**Background**

A publisher of science kits wants a construction kit that builds a hand-worn scorpion pincer. Children of six and over put it on one hand and pick things up with it. The kit sells through toy and museum shops, and the publisher posts single spare pieces to buyers, so a worn piece must be replaceable at home.

**Goals**

- Pick up and hold a 50 g object, 20 to 40 mm across, round or square, without being adjusted for its shape.
- The worn hand closes it with a pull of no more than 10 N. It opens by itself on release.
- It looks like a scorpion's claw, with armour over the back and both sides of the hand.
- The wrist can still nod 10° each way.

**Constraints**

- 20,000 kits a year.
- Wrist girth 135 to 150 mm. Hand up to 65 mm across the knuckles and 35 mm thick at the palm. Fingers up to 17 mm thick.
- Worn with the jaws at rest, no more than 200 mm long, 145 mm wide and 90 mm high, and no more than 120 g.
- No battery.
- No more than 90 loose pieces, put together and taken apart by hand, without tools or glue.
- It must plug into the common construction grid: holes 8 mm apart, round holes and cross axles of nominal 4.8 mm, cross arms of 1.8 mm, and layers 8 mm apart.
- Toy safety to EN 71-1.
- The maker is a plastics moulding shop. It has no operation that reshapes a piece after moulding, and it packs pieces loose, with no assembly labour.

## Design

**What the hand gives and the object needs**

A 50 g object weighs 0.5 N. Held from two sides with a friction coefficient of 0.5, it needs 0.5 / (2 × 0.5) = 0.5 N from each jaw. The hand gives at most 10 N. The jaws may load unevenly, so I let either side of the frame carry all 10 N.

The return spring also draws on those 10 N. A spring that opens the jaws reliably but leaves nothing for gripping is useless.

**Jaws that fit the object**

| Option | For | Against |
|---|---|---|
| Two rigid claws on hinges | few pieces | touch a round object at one point each; need a separate return spring |
| Jaws of rigid links | follow the shape | with a joint every 8 mm, 46 links in each of two layers already exceed 90 pieces |
| Flexible flanks tied by pivoting ribs | follow the shape and spring back | grip depends on the plastic's stiffness |

I take the third. Each jaw has an inner and an outer flank that meet at the tip. Ribs 32 mm and 16 mm long hold them apart and turn on their axles. An object that pushes on the inner flank makes the jaw curl round it.

A flank is a row of beads 8 mm apart, each with a cross hole, so an axle can go anywhere on the grid. The necks between beads are 2.1 to 2.3 mm wide and 7.8 mm deep, so they bend easily in the plane of the jaws and resist sagging out of it. Each flank has two strips, with the ribs between them. The jaws are three layers, 23.8 mm deep.

In the top and bottom layers, an inner strip of 22 beads runs from tip to tip through a U-bend. That joins the jaws without a central hinge.

**Pulling with one finger**

Scissor handles would need the thumb and fingers to open and close around the pincer, while the same hand also carries it. Instead the fist holds a bar and the middle finger pulls a ring. The ring sits on two axles beside the U-bend and draws the inner flanks back. The handle holds the outer flanks, so the jaws curl shut.

- The ring's opening is about 20 mm, for a 17 mm finger.
- About 12 mm of travel should shut the tips. The ring has some 17 mm before it meets the row under the palm bar.
- The tip beads stand 55 mm apart, face to face. Over 12 mm of pull that is a ratio of 4.6 to 1.
- I allow 5 N for bending the strips. The other 5 N gives 5 / 4.6 = 1.1 N at the jaws, twice the need.

A neck should take about 200 N·mm per radian in 50 Shore D TPU, an estimate to be tested. At 9° it carries 31 N·mm, or about 5 MPa on its 2.2 × 7.8 mm section.

**Keeping the tips and roots in order**

If the flanks could slide past each other at the tip, the jaw would fold instead of curling. Two thin links with cross holes lock the flanks of jaw A. On jaw B a tooth does the same with its short leg, and its long leg reaches forward as the claw's point. Between the tooth's end and jaw A, 45 mm remains for a 40 mm object.

At the root, a rigid lever spans the last four beads of each outer flank. It shares its pivot axle with a handle arm in a half lap: each keeps 3.8 mm of height, so both fit in one layer. The arms and the palm bar form a rigid U. With 10 N across a 40 mm arm, the moment is 400 N·mm. A section through a hole has a modulus of about 45 mm³, which gives 9 MPa. A notch factor of 2 makes it 18 MPa, against a yield of about 40 MPa for ABS; repeated pulls are to be tested.

**Holding on to a wrist**

The wrist loop is 90 mm wide and 65 mm high inside, so that a hand with its thumb passes. Alone it would hang loose. A strap of 15 beads therefore crosses it under the wrist. Strap and crown have 24 pitches of centreline: 24 × 8 − π × 7.4 = 169 mm inside. Each bead that an end moves towards the crown takes up 8 mm, down to 121 mm.

A rigid frame from wrist to palm bar would stop the wrist nodding. A short strip of four beads joins them instead. It has to bend across its 7.8 mm depth, some 12 times as stiff as sideways. A 10° nod over three necks then takes about 0.15 N·m, which a wrist can give.

**Armour that leaves room for the hand**

A spine slopes 18° down over the back of the hand. Two sleeves, 16 mm apart, plug into the loop and stop it turning sideways. Each large shield snaps onto two pins 64 mm apart. The small shields turn on one pin each. The hand has 75 mm between the small shields while they are untilted, and 40 mm between spine and palm bar at the nearest. With both small shields tilted by about 45°, their corners can leave just under 65 mm. That misses the widest hand, so their corner tubes must be shortened.

**Four mould families**

The kit has 76 pieces, or 1.5 million a year, so everything is injection moulded. Of the strips, only the short ones are straight. The others are moulded in their fitted curve, because the shop can't form them later and the jaws must rest open.

| Pieces | Material | What moulding asks of the shape |
|---|---|---|
| 12 strips: flanks, ring, wrist loop, strap, short strips | TPU | two plates, a cross core in every bead, 0.6° draft |
| Beams, ribs, links, tooth, levers, arms, palm bar, buckle, spine | ABS, black | holes cored from both halves; small pockets between the holes of the thick pieces; slides for the buckle and spine |
| 4 shields | ABS, orange, polished cavity | 1.4 mm wall, slides for side holes |
| 24 cross axles, 10 pins, 10 axle pins | acetal (POM) | parted lengthwise; core slides for the hollow pins |

Axles are 4.7 mm and round holes 4.9 mm, so ribs turn with 0.2 mm of play. Cross holes in the strips are 0.1 mm tight. In the thin links, tooth and spine they grip only two opposite arms, by 0.06 mm, so that the stiff wall springs oval. No parts are bought, and there are no cables.

**Building it and taking it apart**

1. Press the axles into the lower flank strips.
2. Lay in the middle layer: ring, ribs, tip pieces, levers and arms. Arm B goes under its lever, arm A over.
3. Press on the upper strips.
4. Pin on the palm bar and the beam on the tooth, then add the short strips and the buckle.
5. Plug strap and small shields into the loop, and snap its ends into the buckle.
6. Pin the large shields to the spine and plug it into the loop.

Every fastening is a press or a snap, so a single piece can be replaced.

**Check against the brief**

| Target | Verdict |
|---|---|
| Hold 50 g, 20 to 40 mm across | to be tested; 1.1 N estimated against 0.5 N, but (7 − 5) / 4.6 = 0.4 N, a miss, if sway limits the pull to 7 N |
| Close with 10 N or less, open alone | to be tested; 5 N estimated to shut |
| Scorpion look, armour on back and sides | met |
| Wrist nods 10° each way | to be tested; the links bend or twist in a stiff direction |
| 20,000 kits a year | all pieces suit moulding; tooling not costed |
| Wrist 135 to 150 mm | met: 121 to 169 mm |
| Hand 65 × 35 mm, finger 17 mm | met with the small shields untilted: 75 × 40 mm and about 20 mm; width missed with both tilted about 45° |
| 200 × 145 × 90 mm | met: about 179 × 129 × 81 mm, over the tooth, lever stubs and loop |
| 120 g | 95 g estimated; to be weighed |
| No battery | met |
| 90 pieces, no tools or glue | 76 pieces, met; push forces to be tested |
| 8 mm grid | met on pitch and layers; fits to be tested |
| EN 71-1 | to be tested; pins and axles are small parts, so the pack must carry the warning for under-threes |

Weak spots that stay open:

- Pulled harder than about 7 N, the jaws may sway to the left and grip less. The ring needs a guide, which is not in the model yet.
- The thin links and the tooth may need 40 to 60 N to push on, which is hard for a six-year-old. Their cross holes must be eased at the first shots until a child can do it.
- A 65 × 35 mm hand measures about 170 mm round, so the strap has to be plugged in after the hand. A child may need help, so the strap still has to get an end that one hand can plug in.

design.py (build123d, millimetres) builds the pieces and their assembly, and ends with product, the parts list, where each made piece names the folder of its shop programs. Its other words: bodies: what moves as one, the first standing still; joins: how the copies of a body hold; joints: a tree, each at 0 in the pose drawn; after: joints that move first; holds_by: the pair that keeps a setting, or hand, or load; loops: pins that close a linkage; order: each copy with the way it comes from, and how far; show: about six seconds of the product at work; stands: false if it is held, hung or bolted down; mounted: what a wall, door or bench holds; flexes: a piece that bends as the hinge; limbs: a latch, tab or flap that bends as part of its piece; carries: the load of its use; yearly: how many are made in a year; spec: the ratings, loads, sizes and flows of such a product; drives: what moves each axis; tools: tool points with their payload.

FILE: design.py
"""Scorpion pincer: a hand-worn gripper, pushed together from a flexible-strip construction kit."""
import math
from itertools import accumulate

from build123d import *


# ---- The grid of the Technic 8 mm standard. Holes lie 0.1 over its nominal 4.8, and axles and pins 0.1 under
pitch = 8
thick = 7.8                         # of a strip or beam
level_gap = pitch - thick
width = 7.4                         # of a beam, and across a bead
hole_d = 4.9
play = 0.2                          # of every running fit; it comes off the shaft
counter_d, counter_depth = 6.2, 0.8
axle_d, axle_arm, axle_root_r, axle_lead = hole_d - play, 1.8, 0.4, 0.4
grip = 0.1                          # a strip's cross hole is so much under the axle on its arms
cross_root_r = 0.6
snug_d, snug_l = axle_d - 0.06, 2   # across the two arms that a rigid cross hole grips, and the length of its land
slip = 0.1                          # beside the arms in a rigid cross hole, and over the two that it leaves free
draft = 0.6
edge_r = 0.3

# ---- Beams
thin = thick / 2
pocket_l, pocket_w, pocket_depth, pocket_r = 6, 5.4, 2.8, 0.25
pocket_ring_d = 8.1                 # the rim round a counterbore is thicker, so that a pocket has no waist
crook_r = 1.5
leg_pitches = 3                     # the long leg of the tooth and of a root lever
arm_pitches = 5                     # of a handle arm
foot_pitches = 3                    # its foot, which lies under the palm bar
lap_h, lap_reach = thin - play / 2, pitch / 2       # lever and arm meet in a half lap, so that both turn on one axle

# ---- Spine, with its T-head and two fluted sleeves
spine_holes, spine_nose, spine_r = 12, 3, 2
nose_pocket, nose_pocket_at = (1.4, 4.4), 1.75      # it keeps the glossy nose from sinking
head_levels = 3
sleeve_d, sleeve_reach, socket_depth, flute_at = 7.2, 13, 8, 2

# ---- Pins
pin_d, pin_bore = axle_d, 3.1
rib_d, rib_w, rib_back = 5.1, 0.8, 1.4      # friction ribs on the two springy halves, highest so far from the tip
collar_d, collar_w = 6, 0.8
collar_flats = 5                    # across the flats of a pin's collar, which keep the gate's vestige off the counterbore
lip_d, lip_nose, lip_land, lip_ramp = 5.7, 0.4, 0.1, 0.35       # a lip is ramped both ways, so that the pin comes out again
lip_ring_d = 4.5
slot_w, slot_depth = 1.4, 6.5
axle_pin_floor = 1.6                # where the bore of an axle pin ends

notch_r = 0.7                       # between two beads; it leaves a neck of 2.3
inner_start, inner_lie = (-30.5, -69.5), 55
inner_headings = [97, 97, 94, 83, 80, 66, 56, 57, 41, 26, 14, -6, -21, -44, -56, -66, -77, -86, -84, -93, -114]
outer_turns = [6, -1, -5, -4, -9, -14, -7, -12, 0, 0]
tip_link_heading = {"A": 178, "B": -43}
outer_heading = {"A": 112, "B": 66}
ring_headings = [121, 107, 90, 59, 31, 0, -43, -70, -83, -84]
wrist_half = [3, 8, 18, 31, 46, 60, 68, 69, 72, 85, 103, 127, 146, 166, 175, 177]
strap_half = [5, 12, 22, 34, 50, 72, 101]                           # from under the wrist up
short_pitches = 3

# ---- Beads that carry something, counted from 0 at a jaw's tip
short_rib, long_rib, lever_corner = 3, 7, 8
lever_pivot = lever_corner + leg_pitches
ring_root = 9
side_bead = 10                      # from the crown of the wrist loop
# The strap and the loop's crown close round a wrist of 169 mm. Each bead that an end is plugged nearer the crown takes up 8, down to 121
strap_bead = 5

# ---- Shields. x runs away from the rail, y toward the wrist and z outward
wall = 1.4
rail_x, rear_y, crest_z = 4.2, -4, 4.4
shoulder_r, corner_r, skirt_w, skirt_z, rim_depth = 2.5, 1, 2.4, 0.5, 2.4
edge_land = 1.3                     # the height that is left of the long outer edge
seat_l = 6.9                        # of a hole that a pin's lip snaps behind
boss_d = 8.4
corner_block_w = 4
large = dict(radius=76, crest_x=6, step=-26.5, edge=47.4, boss=(43.8, -17), boss_relief=[7.2], boss_top=-5.6, boss_bottom=-15.5, side=(-8.5, -12), low=-16,
             socket=(24, -3.4), rail=(rail_x + seat_l, -20, 0, -3.7), rail_holes=(-pitch, -2 * pitch), lugs=(), face_holes=(),
             front=[(4, -25.5), (4, -97.5), (8.8, -100.5), (37.2, -79), (47.5, -21.5)])
small = dict(radius=21, crest_x=8.5, step=-29.5, edge=26.2, boss=(23.2, -19), boss_relief=[], boss_top=-4.2, boss_bottom=-14, side=(-9.5, -6.8), low=-10.5,
             socket=(15, -2.6), rail=(11.8, -21, -13.2, skirt_z), rail_holes=(), lugs=(), face_holes=((8.2, -17),),
             front=[(4, -28.5), (4, -31.5), (10, -72), (13.5, -73.5), (23.5, -58), (27, -23.5)])
shield_pins = {-1: (-pitch, -9 * pitch), 1: (-2 * pitch, -10 * pitch)}      # on the left and right of the spine: one in the rail, one in a lug
large_left, large_right = (large | {"lugs": shield_pins[side][1:]} for side in (-1, 1))

# ---- Handle and pose. The hand lies free between the shields and the pincer, and the fist closes on the palm bar
handle_pitches, bar_pitches = 10, 8     # across the back of the handle, and of the palm bar on it
buckle_x = 1.5 * pitch              # the ends of the wrist loop lie so far from the middle
buckle_l, buckle_pocket_l = 34, 3.2
wrist_y = 83.3                      # the front of the wrist loop
spine_tilt = 18


def step_to(point, heading, length=pitch):
    return point[0] + length * math.cos(math.radians(heading)), point[1] + length * math.sin(math.radians(heading))


def heading_of(a, b):
    return math.degrees(math.atan2(b[1] - a[1], b[0] - a[0]))


def midway(a, b):
    return Location(((a[0] + b[0]) / 2, (a[1] + b[1]) / 2), heading_of(a, b))


def row(start, headings, crosses=None):
    """The beads of a strip as (x, y, angle of the cross hole). A cross lies evenly between its necks, unless crosses names its angle."""
    centres = accumulate(headings, step_to, initial=start[:2])
    sides = [headings[0], *headings, headings[-1]]
    return [(*c, (crosses or {}).get(k, (sides[k] + sides[k + 1]) / 2)) for k, c in enumerate(centres)]


def holes(count, start=(0, 0), heading=0):
    return [step_to(start, heading, k * pitch) for k in range(count)]


def mirrored_row(beads):
    return [(-x, y, 180 - angle) for x, y, angle in beads]


# Jaw A is on the left, and jaw B takes the same pieces turned over
hand = {"A": 1, "B": -1}
inner = {"A": row(inner_start, inner_headings)}
inner["B"] = inner["A"][::-1]
outer_headings = list(accumulate(outer_turns, initial=0))
outer = {jaw: row(step_to(inner[jaw][0], tip_link_heading[jaw]), [outer_heading[jaw] + hand[jaw] * h for h in outer_headings]) for jaw in hand}
outer_lie = outer_headings[long_rib]
inner_beads = row((0, 0), [h - inner_lie for h in inner_headings])
outer_beads = row((0, 0), [h - outer_lie for h in outer_headings])
ring_beads = row(inner["A"][ring_root], ring_headings, {0: inner["A"][ring_root][2], len(ring_headings): inner["B"][ring_root][2]})
short_beads = row((0, 0), short_pitches * [0])
wrist_right = row((0, 0), [-h for h in wrist_half], {0: 0, 1: 0})
wrist_beads = mirrored_row(wrist_right[:0:-1]) + wrist_right
strap_right = row((0, 0), strap_half, {0: 0, len(strap_half): wrist_right[strap_bead][2]})
strap_beads = mirrored_row(strap_right[:0:-1]) + strap_right

# The handle is a U of two arms and the palm bar, with its ends on the levers' pivots
pivot = {jaw: outer[jaw][lever_pivot][:2] for jaw in hand}
bar_heading = heading_of(pivot["A"], pivot["B"])
toe_in = math.degrees(math.asin((math.dist(pivot["A"], pivot["B"]) / pitch - handle_pitches) / 2 / arm_pitches))
arm_heading = {jaw: bar_heading + 90 - hand[jaw] * toe_in for jaw in hand}
handle_corner = step_to(pivot["A"], arm_heading["A"], arm_pitches * pitch)
bar_holes = holes(bar_pitches + 1, step_to(handle_corner, bar_heading, (handle_pitches - bar_pitches) * pitch / 2), bar_heading)
tether_root = bar_holes[bar_pitches // 2]
buckle_y = tether_root[1] + math.sqrt((short_pitches * pitch) ** 2 - tether_root[0] ** 2)
buckle_back = wrist_y - level_gap - thick / 2 - buckle_y        # from its eye to the middle of its bar
buckle_holes = [(side * buckle_x, buckle_back, thick / 2) for side in (-1, 1)]

leg, arm = holes(leg_pitches + 1), holes(arm_pitches + 1)
corner_legs = [leg, holes(2, heading=90)]
arm_legs = [arm, holes(foot_pitches + 1, arm[-1], 90 - toe_in)]
bar_legs = [holes(bar_pitches + 1)]
spine_row, spine_l = holes(spine_holes, heading=-spine_tilt), (spine_holes - 1) * pitch + spine_nose


def cross_section(across, arm, root_r):
    with BuildSketch() as section:
        Rectangle(2 * across, arm)
        Rectangle(arm, 2 * across)
        fillet(section.vertices().sort_by_distance((0, 0, 0))[:4], root_r)
        Circle(across / 2, mode=Mode.INTERSECT)
    return section.sketch


def seat_section():
    """It grips the arms along y and leaves those along x free, so that its wall springs oval and is not stretched."""
    gripping = cross_section(snug_d, axle_arm + slip, axle_root_r)
    with BuildSketch() as section:
        Circle((axle_d + slip) / 2)
        Rectangle(2 * axle_d, axle_arm + slip, mode=Mode.INTERSECT)
        add(gripping)
    return section.sketch


def pocket_pair(length, breadth, rim_d=0):
    """What two drafted pockets take away, one from each face of a beam. Between two holes they leave a rim round each."""
    with BuildPart() as cores:
        with BuildSketch() as section:
            Rectangle(length, breadth)
            if rim_d:
                with GridLocations(pitch, 0, 2, 1):
                    Circle(rim_d / 2, mode=Mode.SUBTRACT)
            fillet(section.vertices(), pocket_r)
        extrude(amount=pocket_depth, taper=draft)
        mirror(about=Plane.XY.offset(thick / 2))
    return cores.part


axle_section = cross_section(axle_d, axle_arm, axle_root_r)
cross_hole = cross_section(axle_d - grip, axle_arm - grip, cross_root_r)
cross_seat = seat_section()
cross_mouth = cross_section(axle_d + play, axle_arm + play, axle_root_r)
pockets = pocket_pair(pocket_l, pocket_w, pocket_ring_d)


def round_bore(height=thick):
    """What a round hole takes away, centred on z = 0 and drafted both ways. In a piece of full thickness it has a counterbore at each end."""
    radius, end, slope = hole_d / 2, height / 2, math.tan(math.radians(draft))
    floor = end - counter_depth if height == thick else end
    counterbore = [(counter_d / 2, floor), (counter_d / 2 + counter_depth * slope, end)] if height == thick else []
    half = [(radius, 0), (radius + floor * slope, floor), *counterbore, (0, end)]
    with BuildPart() as bore:
        with BuildSketch(Plane.XZ):
            Polygon(*dict.fromkeys([*((r, -z) for r, z in half[::-1]), *half]), align=None)
        revolve(axis=Axis.Z)
    return bore.part


def cross_bore(height=thick):
    """What a cross hole takes away from a rigid piece, centred on z = 0. It is drafted both ways from its land."""
    levels = (-height / 2, cross_mouth), (-snug_l / 2, cross_seat), (snug_l / 2, cross_seat), (height / 2, cross_mouth)
    with BuildPart() as bore:
        loft([Pos(Z=z) * section for z, section in levels], ruled=True)
    return bore.part


def rims(part):
    """The edges of a piece's bottom and top."""
    groups = part.edges().group_by(Axis.Z)
    return groups[0] + groups[-1]


# ---- Strips
def bead_outline(beads, z):
    """Round beads, with a round notch on each side of every neck. The draft narrows them with the height z."""
    reach = width / 2 + notch_r
    radius = width / 2 - z * math.tan(math.radians(draft))
    spread = math.degrees(math.acos(pitch / 2 / reach))
    rim = beads + beads[-2:0:-1]
    with BuildSketch(Plane.XY.offset(z)) as outline:
        with BuildLine():
            for before, bead, after in zip(rim[-1:] + rim, rim, rim[1:] + rim[:1]):
                arrive, leave = heading_of(bead, before) + spread, heading_of(bead, after) - spread
                ThreePointArc(*(step_to(bead, a, radius) for a in (arrive, arrive + (leave - arrive) % 360 / 2, leave)))
                ThreePointArc(step_to(bead, leave, radius), step_to(step_to(bead, leave, reach), leave + spread + 90, reach - radius),
                              step_to(after, leave + 2 * spread + 180, radius))
        make_face()
    return outline.sketch


def strip(beads):
    outlines = [bead_outline(beads, z) for z in (0, thick)]
    with BuildSketch() as crosses:
        with Locations(*(Location((x, y), angle) for x, y, angle in beads)):
            add(cross_hole)
    with BuildPart() as part:
        loft(outlines, ruled=True)
        fillet(rims(part), edge_r)
        extrude(crosses.sketch, thick, mode=Mode.SUBTRACT, clean=False)
    return part.part


def make_inner_strip():
    return strip(inner_beads)


def make_outer_strip():
    return strip(outer_beads)


def make_finger_ring():
    return strip(ring_beads)


def make_short_strip():
    return strip(short_beads)


def make_wrist_strap():
    return strip(strap_beads)


def make_wrist_strip():
    return strip(wrist_beads)


# ---- Beams
def beam_cores(legs, crosses, height=thick, lap=None):
    """The holes along a beam's rows, and the pockets between them. crosses gives the angle of each hole that is a cross hole.
    At the hole lap, which ends the first row, only the lower half of the beam is left."""
    bore, keyed = round_bore(height), cross_bore(height)
    with BuildPart() as cores:
        for place in dict.fromkeys(p for places in legs for p in places):
            with Locations(Location((*place, height / 2), crosses.get(place, 0))):
                add(keyed if place in crosses else bore)
        if height == thick:
            with Locations(*(midway(a, b) for places in legs for a, b in zip(places, places[1:]) if lap not in (a, b))):
                add(pockets)
        if lap:
            with BuildSketch(Plane.XY.offset(lap_h)):
                with Locations(lap):
                    Rectangle(2 * lap_reach, 2 * width)
            extrude(amount=height, taper=-draft)
    return cores.part


def beam(legs, crosses=None, height=thick, lap=None):
    """A beam along rows of holes."""
    cores = beam_cores(legs, crosses or {}, height, lap)
    with BuildPart() as part:
        with BuildSketch() as outline:
            for places in legs:
                with Locations(midway(places[0], places[-1])):
                    SlotCenterToCenter(math.dist(places[0], places[-1]), width)
            line_ends = [v for e in outline.edges().filter_by(GeomType.LINE) for v in e.vertices()]
            if crooks := [v for v in outline.vertices() if line_ends.count(v) == 2]:
                fillet(crooks, crook_r)
        extrude(amount=height, taper=draft)
        fillet(rims(part), edge_r)
        add(cores, mode=Mode.SUBTRACT)
    return part.part


def make_two_hole_beam():
    return beam([holes(2)])


def make_three_hole_beam():
    return beam([holes(3)])


def make_five_hole_beam():
    return beam([holes(5)])


def make_thin_link():
    """Its two cross holes lie as the tip axles do, and key the flanks of jaw A together"""
    angles = [flank["A"][0][2] - tip_link_heading["A"] for flank in (inner, outer)]
    return beam([holes(2)], dict(zip(holes(2), angles)), thin)


def make_tooth():
    """The two cross holes of its short leg key the flanks of jaw B together"""
    angles = [tip_link_heading["B"] - flank["B"][0][2] for flank in (outer, inner)]
    return beam(corner_legs, {leg[-1]: 0, **dict(zip(corner_legs[1], angles))})


def make_root_lever():
    return beam(corner_legs, lap=leg[-1])


def make_handle_arm():
    return beam(arm_legs, lap=arm[0])


def make_palm_bar():
    return beam(bar_legs)


def make_buckle():
    """Two holes along y take the ends of the wrist loop, and an eye along z the strip that leads to the palm bar."""
    bore, hollow = round_bore(), pocket_pair(buckle_pocket_l, pocket_w)
    with BuildPart() as part:
        with BuildSketch() as outline:
            with Locations((0, buckle_back)):
                RectangleRounded(buckle_l, thick, corner_r)
            Circle(thick / 2 + edge_r)
            fillet([v for v in outline.vertices() if abs(v.X) < pitch], crook_r)
        extrude(amount=thick, taper=draft)
        fillet(rims(part), edge_r)
        with Locations(Location((0, 0, thick / 2)), *(Location(place, (90, 0, 0)) for place in buckle_holes)):
            add(bore, mode=Mode.SUBTRACT)
        with Locations((0, buckle_back)), GridLocations(buckle_x, 0, 2, 1):
            add(hollow, mode=Mode.SUBTRACT)
    return part.part


# ---- Spine
def sleeve():
    """A fluted sleeve along z, with a blind axle socket in its end."""
    with BuildPart() as part:
        with BuildSketch():
            Circle(sleeve_d / 2)
            with GridLocations(2 * flute_at + sleeve_d, 2 * flute_at + sleeve_d, 2, 2):
                Rectangle(sleeve_d, sleeve_d, mode=Mode.SUBTRACT)
        extrude(amount=sleeve_reach, taper=draft)
        levels = (socket_depth, cross_seat), (2 * axle_lead, cross_seat), (0, cross_mouth)
        loft([Pos(Z=sleeve_reach - depth) * section for depth, section in levels], ruled=True, mode=Mode.SUBTRACT)
    return part.part


def spine_section(z, length=0):
    """The rounded outline of the head, or of so long a bar. The draft narrows it both ways from z = 0."""
    inset = abs(z) * math.tan(math.radians(draft))
    with BuildSketch(Plane.XY.offset(z)) as section:
        with Locations(step_to((0, 0), -spine_tilt, length / 2)):
            RectangleRounded(length + width - 2 * inset, width - 2 * inset, spine_r - inset, rotation=-spine_tilt)
    return section.sketch


def make_spine():
    """The sleeves lie level along -x, and the bar slopes down from the head."""
    cores, hollow, socket, bore = beam_cores([spine_row[1:]], {}), pocket_pair(*nose_pocket), sleeve(), round_bore(span(head_levels))
    bar = [spine_section(z, spine_l) for z in (0, thick)]
    arms = [[spine_section(z), spine_section(z + reach)] for z, reach in ((0, -pitch), (thick, pitch))]
    with BuildPart() as part:
        for sections in (bar, *arms):
            loft(sections, ruled=True)
        fillet(rims(part), edge_r)
        add(cores, mode=Mode.SUBTRACT)
        with Locations(Location(step_to((0, 0), -spine_tilt, spine_l + nose_pocket_at), -spine_tilt)):
            add(hollow, mode=Mode.SUBTRACT)
        with Locations(*(Location((0, 0, thick / 2 + z), (0, -90, 0)) for z in (-pitch, pitch))):
            add(socket)
        with Locations((0, 0, thick / 2)):
            add(bore, mode=Mode.SUBTRACT)
    return part.part


# ---- Axles and pins
def span(levels):
    return levels * pitch - level_gap


def axle(length):
    with BuildPart() as part:
        with BuildSketch(Plane.XZ):
            nose, reach = axle_d / 2 - axle_lead, 2 * axle_lead
            Polygon((0, 0), (nose, 0), (nose + reach, reach), (nose + reach, length - reach), (nose, length), (0, length), align=None)
        revolve(axis=Axis.Z)
        extrude(axle_section, length, mode=Mode.INTERSECT)
    return part.part


def make_axle_16():
    return axle(span(2))


def make_axle_24():
    return axle(span(3))


def pin_lip():
    """A lip is a ring no wider than the shank, set off its axis, so that the squeezed pin is nowhere wider than a hole."""
    radius, rise = lip_ring_d / 2, (lip_d - pin_d) / 2
    with BuildPart() as lip:
        with BuildSketch(Plane.XZ):
            foot = -lip_nose - lip_land - lip_ramp
            Polygon((0, foot), (radius - rise, foot), (radius, foot + lip_ramp), (radius, -lip_nose), (radius - rise, 0), (0, 0), align=None)
        revolve(axis=Axis.Z)
    return lip.part


def pin_end():
    """A shank from z = 0 through one level. A slot parts it into two springs, each with a friction rib and a lip."""
    tip, lip = pitch - level_gap / 2, pin_lip()
    with BuildPart() as part:
        Cylinder(pin_d / 2, tip, align=(Align.CENTER, Align.CENTER, Align.MIN))
        with BuildSketch(Plane.YZ):
            with Locations((0, tip - rib_back)):
                Polygon((-rib_d / 2, 0), (-lip_ring_d / 2, rib_back - slot_depth), (lip_ring_d / 2, rib_back - slot_depth), (rib_d / 2, 0), align=None)
        extrude(amount=rib_w / 2, both=True)
        with Locations((0, 0, tip)):
            with GridLocations(0, lip_d - lip_ring_d, 1, 2):
                add(lip)
            Box(2 * lip_d, slot_w, 2 * slot_depth, mode=Mode.SUBTRACT)
    return part.part


def make_pin():
    """The collar lies at z = 0. The bore is drafted from both ends."""
    end = pin_end()
    with BuildPart() as part:
        add(end)
        add(end, rotation=(180, 0, 0))
        with BuildSketch():
            Circle(collar_d / 2)
            Rectangle(collar_flats, 2 * collar_d, mode=Mode.INTERSECT)
        extrude(amount=collar_w, both=True)
        with BuildSketch(Plane.XZ):
            waist = pin_bore / 2 - pitch * math.tan(math.radians(draft))
            Polygon((0, -pitch), (pin_bore / 2, -pitch), (waist, 0), (pin_bore / 2, pitch), (0, pitch), align=None)
        revolve(axis=Axis.Z, mode=Mode.SUBTRACT)
    return part.part


def make_axle_pin():
    """A pin above z = 0 and an axle below."""
    above, below = pin_end(), axle(thick + collar_w)
    with BuildPart() as part:
        add(above)
        with Locations((0, 0, -thick - level_gap / 2)):
            add(below)
        with BuildSketch(Plane.XY.offset(-level_gap / 2)):
            Circle(collar_d / 2)
        extrude(amount=level_gap / 2 + collar_w)
        with BuildSketch(Plane.XY.offset(axle_pin_floor)):
            Circle(pin_bore / 2)
        extrude(amount=pitch, mode=Mode.SUBTRACT)
    return part.part


# ---- Shields
def vault(size, inset=0):
    """All that lies under a shield's curved face, or so far inside it."""
    with BuildPart() as part:
        with Locations((size["crest_x"], 0, crest_z - size["radius"])):
            Cylinder(size["radius"] - inset, 40 * pitch, rotation=(90, 0, 0))
    return part.part


def face_z(size, x):
    return crest_z - size["radius"] + math.sqrt(size["radius"] ** 2 - (x - size["crest_x"]) ** 2)


def shield_room(size):
    """The hollow underside. It leaves a skirt, a rail, a socket block, a corner block and a rear rim"""
    edge, (socket_x, socket_z), (rail_reach, rail_from, rail_to, rail_z) = size["edge"], size["socket"], size["rail"]
    inside, inside_rim = vault(size, wall), vault(size, wall + rim_depth)
    blocks = [(0, rail_x + skirt_w, size["step"], 0, skirt_z),
              (0, rail_reach, rail_from, rail_to, rail_z),
              (socket_x - width / 2, socket_x + width / 2, rear_y - seat_l, 0, socket_z - width / 2),
              (edge - corner_block_w, edge + pitch, size["boss"][1], 0, size["low"])]
    with BuildPart() as room:
        add(inside)
        with Locations((0, rear_y - wall, 0)):
            Box(4 * edge, pitch, 2 * size["radius"], align=(Align.CENTER, Align.MIN, Align.CENTER), mode=Mode.SUBTRACT)
        add(inside_rim)
        for x0, x1, y0, y1, z in blocks:
            with BuildSketch(Plane.XY.offset(z)):
                Polygon((x0, y0), (x1, y0), (x1, y1), (x0, y1), align=None)
            extrude(amount=crest_z + 1 - z, taper=-draft, mode=Mode.SUBTRACT)
    return room.part


def shield_boss(size):
    """The tube at the outer corner. It stands proud of the face on its outer side."""
    under = vault(size, wall / 2)
    with BuildPart() as proud:
        with Locations((*size["boss"], size["boss_top"])):
            Cylinder(boss_d, 2 * pitch, align=(Align.CENTER, Align.CENTER, Align.MIN))
        add(under, mode=Mode.SUBTRACT)
    with BuildPart() as boss:
        with BuildSketch(Plane.XY.offset(crest_z)):
            with Locations(size["boss"]):
                Circle(boss_d / 2)
        extrude(amount=crest_z - size["boss_bottom"], dir=(0, 0, -1), taper=draft)
        add(proud.part, mode=Mode.SUBTRACT)
    return boss.part


def shield(size, mirrored=False):
    edge, step, low, (boss_x, boss_y), (socket_x, socket_z) = size["edge"], size["step"], size["low"], size["boss"], size["socket"]
    outside, room, boss = vault(size), shield_room(size), shield_boss(size)
    with BuildPart() as part:
        with BuildSketch(Plane.XY.offset(low - 1)) as plan:
            Polygon((rail_x, rear_y), (rail_x, step + 1), *size["front"], (boss_x, boss_y - hole_d / 2), (boss_x, boss_y + 1), (edge, boss_y + 1),
                    (edge, rear_y), align=None)
            fillet([v for v in plan.vertices() if v.Y < 1.5 * step], corner_r)
        extrude(amount=crest_z + 2 - low)
        add(outside, mode=Mode.INTERSECT)
        lengthwise = part.edges().filter_by(Axis.Y).filter_by(lambda e: e.center().Y > boss_y and e.center().Z > low).sort_by(Axis.X)
        fillet([lengthwise[0], lengthwise[-1]], shoulder_r)
        add(room, mode=Mode.SUBTRACT)
        with BuildSketch(Plane.YZ.offset(edge / 2)):
            (y0, z0), (y1, z1) = ((y, face_z(size, x) - edge_land) for x, y in size["front"][-2:])
            Polygon((y0 - pitch, z0), (y0, z0), (y1, z1), (y1 + 1, z1), (y1 + 1, low), (y0 - pitch, low), align=None)
        extrude(amount=edge, dir=(1, 0, 0), mode=Mode.SUBTRACT)
        add(boss)
        boss_floor = size["boss_top"] - counter_depth
        bores = [(size["boss"], counter_d, boss_floor, 1), (size["boss"], hole_d, boss_floor, -1),
                 *((size["boss"], diameter, size["boss_top"], 1) for diameter in size["boss_relief"]),
                 *((place, hole_d, skirt_z, 1) for place in size["face_holes"])]
        for place, diameter, z, way in bores:
            with BuildSketch(Plane.XY.offset(z)):
                with Locations(place):
                    Circle(diameter / 2)
            extrude(amount=2 * pitch, dir=(0, 0, way), taper=-draft, mode=Mode.SUBTRACT)
        for y in size["lugs"]:
            with BuildSketch(Plane.YZ.offset(rail_x + seat_l)):
                with Locations((y, 0)):
                    Circle(width / 2)
            extrude(amount=seat_l, dir=(-1, 0, 0), taper=draft)
        for y in size["rail_holes"] + size["lugs"]:
            with Locations((rail_x, y, 0)):
                Cylinder(hole_d / 2, 2 * seat_l + 1, rotation=(0, 90, 0), mode=Mode.SUBTRACT)
                Cylinder(counter_d / 2, 2 * counter_depth, rotation=(0, 90, 0), mode=Mode.SUBTRACT)
        with Locations((edge, *size["side"])):
            Cylinder(hole_d / 2, 2 * corner_block_w + 1, rotation=(0, 90, 0), mode=Mode.SUBTRACT)
        with Locations((socket_x, rear_y, socket_z)):
            Cylinder(hole_d / 2, 2 * seat_l + 1, rotation=(90, 0, 0), mode=Mode.SUBTRACT)
            Cylinder(counter_d / 2, 2 * counter_depth, rotation=(90, 0, 0), mode=Mode.SUBTRACT)
        if mirrored:
            mirror(about=Plane.YZ, mode=Mode.REPLACE)
    return part.part


def make_large_shield_right():
    return shield(large_right)


def make_large_shield_left():
    return shield(large_left, mirrored=True)


def make_small_shield_left():
    return shield(small)


def make_small_shield_right():
    return shield(small, mirrored=True)


# ---- Where things lie
outer_places = {"A": (0, short_rib, long_rib, lever_corner, lever_pivot), "B": (0, 1, short_rib, long_rib, lever_corner, lever_pivot)}
inner_places = {"A": (0, short_rib, long_rib, ring_root), "B": (0, 1, short_rib, long_rib, ring_root)}
grips = {jaw: row(step_to(pivot[jaw], arm_heading[jaw]), short_pitches * [arm_heading[jaw]]) for jaw in hand}       # under the handle's arms
tether = row(tether_root, short_pitches * [heading_of(tether_root, (0, buckle_y))])      # it leads from the palm bar to the buckle, and bends with the wrist


def on_level(point, level, angle=0):
    return Location((point[0], point[1], level * pitch), angle)


def between(a, b, level=1):
    return on_level(a, level, heading_of(a, b))


def in_bead(bead, level=0):
    return on_level(bead, level, bead[2])


def sided(jaw, place, upright="A"):
    return place if jaw == upright else place * Location((0, 0, thick), (180, 0, 0))


def along_x(point):
    """Lays a piece's z to the right and its x toward the wrist."""
    return Location(Plane(point, x_dir=(0, 1, 0), z_dir=(1, 0, 0)))


on_seam = Location((0, 0, -level_gap / 2))      # a pin's collar lies between two levels
turned_down = Location((0, 0, 0), (180, 0, 0))
tooth_place = on_level(outer["B"][0], 1, tip_link_heading["B"] - 90)
pad_place = tooth_place * Location((pitch, 0, pitch))
wrist_frame = Location(Plane((0, wrist_y + thick, thick / 2 - wrist_right[-1][1]), x_dir=(1, 0, 0), z_dir=(0, -1, 0)))
head = Vector(0, wrist_y - sleeve_reach, wrist_frame.position.Z + wrist_right[1][1])
spine_frame = Location(head, (spine_tilt, 0, 0))
crown = len(wrist_half)


def wrist_pin(bead):
    """An axle pin in a bead of the wrist strip, with its pin to the front."""
    return wrist_frame * in_bead(bead, 1) * on_seam


def side_pivot(side):
    return (wrist_frame * in_bead(wrist_beads[crown + side * side_bead], 1)).position


def small_place(side):
    socket_x, socket_z = small["socket"]
    return Location(Plane(side_pivot(side), x_dir=(0, 0, -side), z_dir=(side, 0, 0))) * Location((side * socket_x, -rear_y, -socket_z))


if __name__ == "__main__":
    inner_strip, outer_strip, short_strip = make_inner_strip(), make_outer_strip(), make_short_strip()
    beam_2, beam_3, beam_5, thin_link = make_two_hole_beam(), make_three_hole_beam(), make_five_hole_beam(), make_thin_link()
    root_lever, handle_arm = make_root_lever(), make_handle_arm()
    axle_16, axle_24, pin, axle_pin = make_axle_16(), make_axle_24(), make_pin(), make_axle_pin()
    assembly = Compound(children=[
        *[on_level(inner_start, level, inner_lie) * inner_strip for level in (0, 2)],  # Inner strip
        *[sided(jaw, between(*outer[jaw][:2], level) * Rot(Z=hand[jaw] * outer_lie)) * outer_strip for jaw in hand for level in (0, 2)],  # Outer strip
        on_level((0, 0), 1) * make_finger_ring(),  # Finger ring-1
        *[in_bead(grips[jaw][0]) * short_strip for jaw in hand],  # Short strip
        *[between(inner[jaw][long_rib], outer[jaw][long_rib]) * beam_5 for jaw in hand],  # Five-hole beam
        *[between(inner[jaw][short_rib], outer[jaw][short_rib]) * beam_3 for jaw in hand],  # Three-hole beam
        *[between(inner["A"][0], outer["A"][0]) * Location((0, 0, z)) * thin_link for z in (0, thin)],  # Thin link
        between(inner["B"][1], outer["B"][1]) * beam_2,  # Two-hole beam-1
        pad_place * beam_2,  # Two-hole beam-2
        *[sided(jaw, between(outer[jaw][lever_corner], pivot[jaw])) * root_lever for jaw in hand],  # Root lever
        *[sided(jaw, on_level(pivot[jaw], 1, arm_heading[jaw]), upright="B") * handle_arm for jaw in hand],  # Handle arm
        sided("B", tooth_place) * make_tooth(),  # Tooth-1
        *[in_bead(inner[jaw][k]) * axle_24 for jaw in hand for k in inner_places[jaw]],  # Axle 24
        *[in_bead(outer[jaw][k]) * axle_24 for jaw in hand for k in outer_places[jaw]],  # Axle 24
        *[pad_place * Location(place, 90) * on_seam * pin for place in holes(2)],  # Pin
        on_level(bar_holes[0], 2, bar_heading) * make_palm_bar(),  # Palm bar-1
        *[on_level(bar_holes[k], 2) * on_seam * pin for k in (0, foot_pitches - 1, -foot_pitches, -1)],  # Pin
        *[in_bead(grips[jaw][k], 1) * on_seam * axle_pin for jaw in hand for k in (0, -1)],  # Axle pin
        in_bead(tether[0], 1) * short_strip,  # Short strip-3
        in_bead(tether[0], 2) * on_seam * axle_pin,  # Axle pin-5
        in_bead(tether[-1], 1) * on_seam * turned_down * axle_pin,  # Axle pin-6
        on_level((0, buckle_y), 0) * make_buckle(),  # Buckle-1
        *[wrist_pin(wrist_beads[k]) * axle_pin for k in (0, -1, crown - side_bead, crown + side_bead)],  # Axle pin
        *[wrist_frame * in_bead(wrist_beads[crown + k]) * axle_16 for k in (-1, 1, -strap_bead, strap_bead)],  # Axle 16
        wrist_frame * on_level((0, wrist_right[strap_bead][1] - strap_right[-1][1]), 1) * make_wrist_strap(),  # Wrist strap-1
        *[spine_frame * along_x((side * pitch / 2, y, 0)) * pin for side in (-1, 1) for y in shield_pins[side]],  # Pin
        along_x(head + (thick / 2, 0, 0)) * Location((0, 0, 0), (0, 180, 0)) * make_spine(),  # Spine-1
        spine_frame * make_large_shield_left(),  # Large shield left-1
        spine_frame * make_large_shield_right(),  # Large shield right-1
        wrist_frame * make_wrist_strip(),  # Wrist strip-1
        small_place(-1) * make_small_shield_left(),  # Small shield left-1
        small_place(1) * make_small_shield_right(),  # Small shield right-1
    ])


def copies(name, *numbers):
    return [f"{name}-{k}" for k in numbers]


def moulded(material, finish, *names):
    return {name: {"folder": name.lower().replace(" ", "_").replace("-", "_"), "material": material, "finish": finish} for name in names}


def joined(how, firsts, seconds):
    return [[a, b, how] for a in firsts for b in seconds]


def put(names, way, travel=30):
    return {"put": names, "from": way, "travel": travel}


up, down, left, right, front, back = [0, 0, 1], [0, 0, -1], [-1, 0, 0], [1, 0, 0], [0, -1, 0], [0, 1, 0]
orange, black, grey = "#f58220 plastic", "#141416 plastic", "#b4b6ba plastic"
flanks, flank_places = {"inner": inner, "outer": outer}, {"inner": inner_places, "outer": outer_places}
sides = [(flank, jaw) for flank in flanks for jaw in hand]
axle_seats = [(flank, jaw, k) for flank, jaw in sides for k in flank_places[flank][jaw]]
flank_strips = {"inner": {jaw: copies("Inner strip", 1, 2) for jaw in hand}, "outer": {"A": copies("Outer strip", 1, 2), "B": copies("Outer strip", 3, 4)}}
flank_root = {"inner": ring_root, "outer": lever_corner}        # a flank bends at the neck before this bead
tips = {"A": copies("Thin link", 1, 2), "B": ["Tooth-1", "Two-hole beam-2", *copies("Pin", 1, 2)]}
ribs = {"long rib A": ("Five-hole beam-1", "A", long_rib), "short rib A": ("Three-hole beam-1", "A", short_rib),
        "long rib B": ("Five-hole beam-2", "B", long_rib), "short rib B": ("Three-hole beam-2", "B", short_rib), "tip rib B": ("Two-hole beam-1", "B", 1)}
levers = dict(zip(hand, copies("Root lever", 1, 2)))
large_shields = ["Large shield left-1", "Large shield right-1"]
trigger_heading, trigger_range = 100, (-3, 12)      # the ring's way and travel, from spread to shut
swing_range = (-5, 25)


def axles(flank, jaw, *beads):
    """The axles in these beads of a flank, or all of that flank's."""
    return [f"Axle 24-{axle_seats.index((flank, jaw, k)) + 1}" for k in beads or flank_places[flank][jaw]]


def limb_name(flank, jaw, upper=False):
    return f"jaw {jaw} {flank}" + " upper" * upper


def limb_axles(flank, jaw, upper):
    """Each axle is pressed into both levels, and is listed with the one whose limb carries it"""
    return axles(flank, jaw, *(k for k in flank_places[flank][jaw] if k <= long_rib and (k == short_rib) == upper))


def flank_limb(flank, jaw, upper):
    """What lies between the tip and the root of one strip."""
    neck = slice(flank_root[flank] - 1, flank_root[flank] + 1)
    x, y, _ = midway(*(inner_beads[::hand[jaw]] if flank == "inner" else outer_beads)[neck]).position
    reach = 10 * pitch
    box = [[x - 7 * pitch, y - reach, -1], [x + pitch, y, pitch]] if (flank, jaw) == ("inner", "B") else [[x - reach, y - 5 * pitch, -1], [x, y + pitch, pitch]]
    return {"name": limb_name(flank, jaw, upper), "of": flank_strips[flank][jaw][upper], "box": box,
            "at": midway(*flanks[flank][jaw][neck]).position + (0, 0, 2 * upper * pitch + thick / 2), "axis": [0, 0, hand[jaw]], "range": swing_range,
            "with": limb_axles(flank, jaw, upper) + (tips[jaw] if flank == "outer" and not upper else [])}


def pivot_in(bead, level=1, way=1):
    return {"at": (*bead[:2], level * pitch + thick / 2), "axis": [0, 0, way]}


product = {
    "name": "Scorpion pincer, a hand-worn bionic construction kit",
    "yearly": 20000,
    "pieces": {
        **moulded("TPU", orange, "Inner strip", "Outer strip", "Finger ring", "Short strip", "Wrist strip", "Wrist strap"),
        **moulded("ABS", orange, "Large shield left", "Large shield right", "Small shield left", "Small shield right"),
        **moulded("ABS", black, "Two-hole beam", "Three-hole beam", "Five-hole beam", "Thin link", "Tooth", "Root lever", "Handle arm", "Palm bar", "Buckle", "Spine"),
        **moulded("acetal (POM)", grey, "Axle 16", "Axle 24"),
        **moulded("acetal (POM)", black, "Pin", "Axle pin"),
    },
    "bodies": {
        "wrist": [],
        "back": ["Spine-1", *large_shields, *copies("Pin", 7, 8, 9, 10), *copies("Axle 16", 1, 2)],
        "palm": ["Palm bar-1", *copies("Handle arm", 1, 2), *copies("Short strip", 1, 2, 3), *copies("Pin", 3, 4, 5, 6), *copies("Axle pin", 1, 2, 3, 4, 5)],
        "ring": ["Finger ring-1", *copies("Inner strip", 1, 2), *axles("inner", "A"), *axles("inner", "B")],
        **{f"lever {jaw}": [levers[jaw], *flank_strips["outer"][jaw], *axles("outer", jaw), *tips[jaw]] for jaw in hand},
        **{name: [rib] for name, (rib, _, _) in ribs.items()},
        "left guard": ["Small shield left-1"],
        "right guard": ["Small shield right-1"],
    },
    "joins": [
        *[[name, flank_strips[flank][jaw][upper], "press"] for flank, jaw in sides for upper in (False, True) for name in limb_axles(flank, jaw, upper)],
        *[join for jaw in hand for join in joined("press", axles("outer", jaw, lever_corner, lever_pivot), flank_strips["outer"][jaw])],
        *[join for jaw in hand for join in joined("press", axles("inner", jaw, ring_root), [*copies("Inner strip", 1, 2), "Finger ring-1"])],
        # The tip links and the tooth are pressed on both tip axles, and are listed with the outer flank's
        *joined("press", axles("outer", "A", 0), copies("Thin link", 1, 2)),
        *joined("press", axles("outer", "B", 0), ["Tooth-1"]),
        *joined("snap", copies("Pin", 1, 2), ["Tooth-1", "Two-hole beam-2"]),
        *joined("press", copies("Axle pin", 1, 2), ["Short strip-1"]),
        *joined("press", copies("Axle pin", 3, 4), ["Short strip-2"]),
        *joined("snap", copies("Axle pin", 1, 2) + copies("Pin", 3, 4), ["Handle arm-1"]),
        *joined("snap", copies("Axle pin", 3, 4) + copies("Pin", 5, 6), ["Handle arm-2"]),
        *joined("snap", copies("Pin", 3, 4, 5, 6) + ["Axle pin-5"], ["Palm bar-1"]),
        *joined("press", copies("Axle pin", 5, 6), ["Short strip-3"]),
        *joined("snap", copies("Axle pin", 6, 7, 8), ["Buckle-1"]),
        *joined("press", copies("Axle pin", 7, 8, 9, 10) + copies("Axle 16", 1, 2, 3, 4), ["Wrist strip-1"]),
        *joined("press", copies("Axle 16", 1, 2), ["Spine-1"]),
        *joined("press", copies("Axle 16", 3, 4), ["Wrist strap-1"]),
        *joined("snap", copies("Pin", 7, 8), ["Spine-1", "Large shield left-1"]),
        *joined("snap", copies("Pin", 9, 10), ["Spine-1", "Large shield right-1"]),
    ],
    "joints": [
        {"name": "wrist flex", "type": "hinge", "on": "wrist", "moves": "back", "at": (0, wrist_y + thick / 2, head.Z), "axis": left, "range": [-12, 30], "flexes": "Wrist strip-1"},
        {"name": "knuckle", "type": "hinge", "on": "wrist", "moves": "palm", "at": midway(*tether[1:3]).position + (0, 0, pitch + thick / 2), "axis": left, "range": [-20, 20],
         "flexes": "Short strip-3", "after": {"wrist flex": 20}},
        # The middle finger pulls the ring toward the palm bar. It draws the inner flanks back while the handle holds the outer ones, so the jaws
        {"name": "trigger", "type": "slide", "on": "palm", "moves": "ring", "at": (*ring_beads[len(ring_beads) // 2][:2], pitch + thick / 2),
         "axis": (*step_to((0, 0), trigger_heading, 1), 0), "range": trigger_range, "holds_by": "hand"},
        *[{"name": f"lever {jaw} swing", "type": "hinge", "on": "palm", "moves": f"lever {jaw}", **pivot_in(pivot[jaw], way=hand[jaw]), "range": swing_range} for jaw in hand],
        *[{"name": f"{name} pivot", "type": "hinge", "on": limb_name("outer", jaw, k == short_rib), "moves": name, **pivot_in(outer[jaw][k]), "range": [-20, 20]}
          for name, (_, jaw, k) in ribs.items()],
        # A guard holds by its pin's two springy halves, and tilts until it meets the handle
        {"name": "left guard tilt", "type": "hinge", "on": "wrist", "moves": "left guard", "at": side_pivot(-1), "axis": back, "range": [-48, 122],
         "holds_by": ["Axle pin-9", "Small shield left-1"]},
        {"name": "right guard tilt", "type": "hinge", "on": "wrist", "moves": "right guard", "at": side_pivot(1), "axis": front, "range": [-51, 120],
         "holds_by": ["Axle pin-10", "Small shield right-1"]},
    ],
    "limbs": [flank_limb(flank, jaw, upper) for flank, jaw in sides for upper in (False, True)],
    "loops": [*[{"between": [limb_name("outer", jaw), limb_name("inner", jaw)], **pivot_in(inner[jaw][0])} for jaw in hand],
              *[{"between": [name, limb_name("inner", jaw, k == short_rib)], **pivot_in(inner[jaw][k])} for name, (_, jaw, k) in ribs.items()],
              *[{"between": [limb_name("outer", jaw), limb_name("outer", jaw, True)], **pivot_in(outer[jaw][short_rib], 0)} for jaw in hand]],
    "tools": [{"on": "Finger ring-1", "at": [0, -5 * pitch, 1.5 * pitch], "payload_kg": 0.05}],
    "drives": [],       # none: the fingers work it, and the strips open it again
    "order": [
        {"group": "pincer", "steps": [
            {"put": ["Inner strip-1"]},
            put(axles("inner", "A") + axles("inner", "B"), up),
            put(copies("Outer strip", 1, 3), up),
            put(axles("outer", "A") + axles("outer", "B"), up),
            put(["Finger ring-1", *copies("Five-hole beam", 1, 2), *copies("Three-hole beam", 1, 2), "Thin link-1", "Two-hole beam-1", "Handle arm-2"], up),
            put(["Thin link-2", "Tooth-1", *copies("Root lever", 1, 2)], up),
            put(["Handle arm-1", "Inner strip-2"], up),
            put(copies("Outer strip", 2, 4), up),
            put(copies("Pin", 1, 2, 3, 4, 5, 6), up),
            put(["Two-hole beam-2", "Palm bar-1"], up),
            put(copies("Axle pin", 1, 2, 3, 4, 5), down),
            put(copies("Short strip", 1, 2, 3), down),
            put(["Axle pin-6"], down),
            put(["Buckle-1"], down),
        ]},
        {"put": ["@pincer"]},
        {"group": "cuff", "steps": [
            {"put": ["Wrist strip-1"]},
            put(copies("Axle pin", 7, 8, 9, 10) + copies("Axle 16", 3, 4), front),
            put(["Wrist strap-1", "Small shield left-1", "Small shield right-1"], front),
        ]},
        put(["@cuff"], back, 80),
        {"group": "armour", "steps": [
            {"put": ["Spine-1"]},
            put(copies("Pin", 7, 8), left),
            put(copies("Pin", 9, 10), right),
            put(["Large shield left-1"], left),
            put(["Large shield right-1"], right),
            put(copies("Axle 16", 1, 2), back),
        ]},
        put(["@armour"], front, 30),
    ],
    "show": [
        {"move": {"trigger": trigger_range[0], "left guard tilt": 25, "right guard tilt": 25}, "seconds": 0.8},
        {"move": {"wrist flex": -8, "knuckle": -12}, "seconds": 0.9},
        {"move": {"trigger": trigger_range[1]}, "seconds": 1.2},
        {"move": {"wrist flex": 14, "knuckle": 5}, "seconds": 1.2},
        {"move": {"wrist flex": 0, "knuckle": 0, "trigger": 0}, "seconds": 1.2},
        {"move": {"left guard tilt": 0, "right guard tilt": 0}, "seconds": 0.7},
    ],
    "carries": [{"on": copies("Three-hole beam", 1, 2), "newtons": 0.5}],       # an object of 50 g; it bears on the inner strips beside these ribs
    "stands": False,
    "mounted": ["Wrist strip-1"],       # it is worn: the hand also bears the spine, the palm bar and the finger ring
    "spec": {"grams": 95,
             "loads": [*[{"on": name, "newtons": 10, "way": front} for name in copies("Root lever", 1, 2)],     # the handle's push
                       {"on": "Finger ring-1", "newtons": 10, "way": back}]},                                   # the finger's pull
}
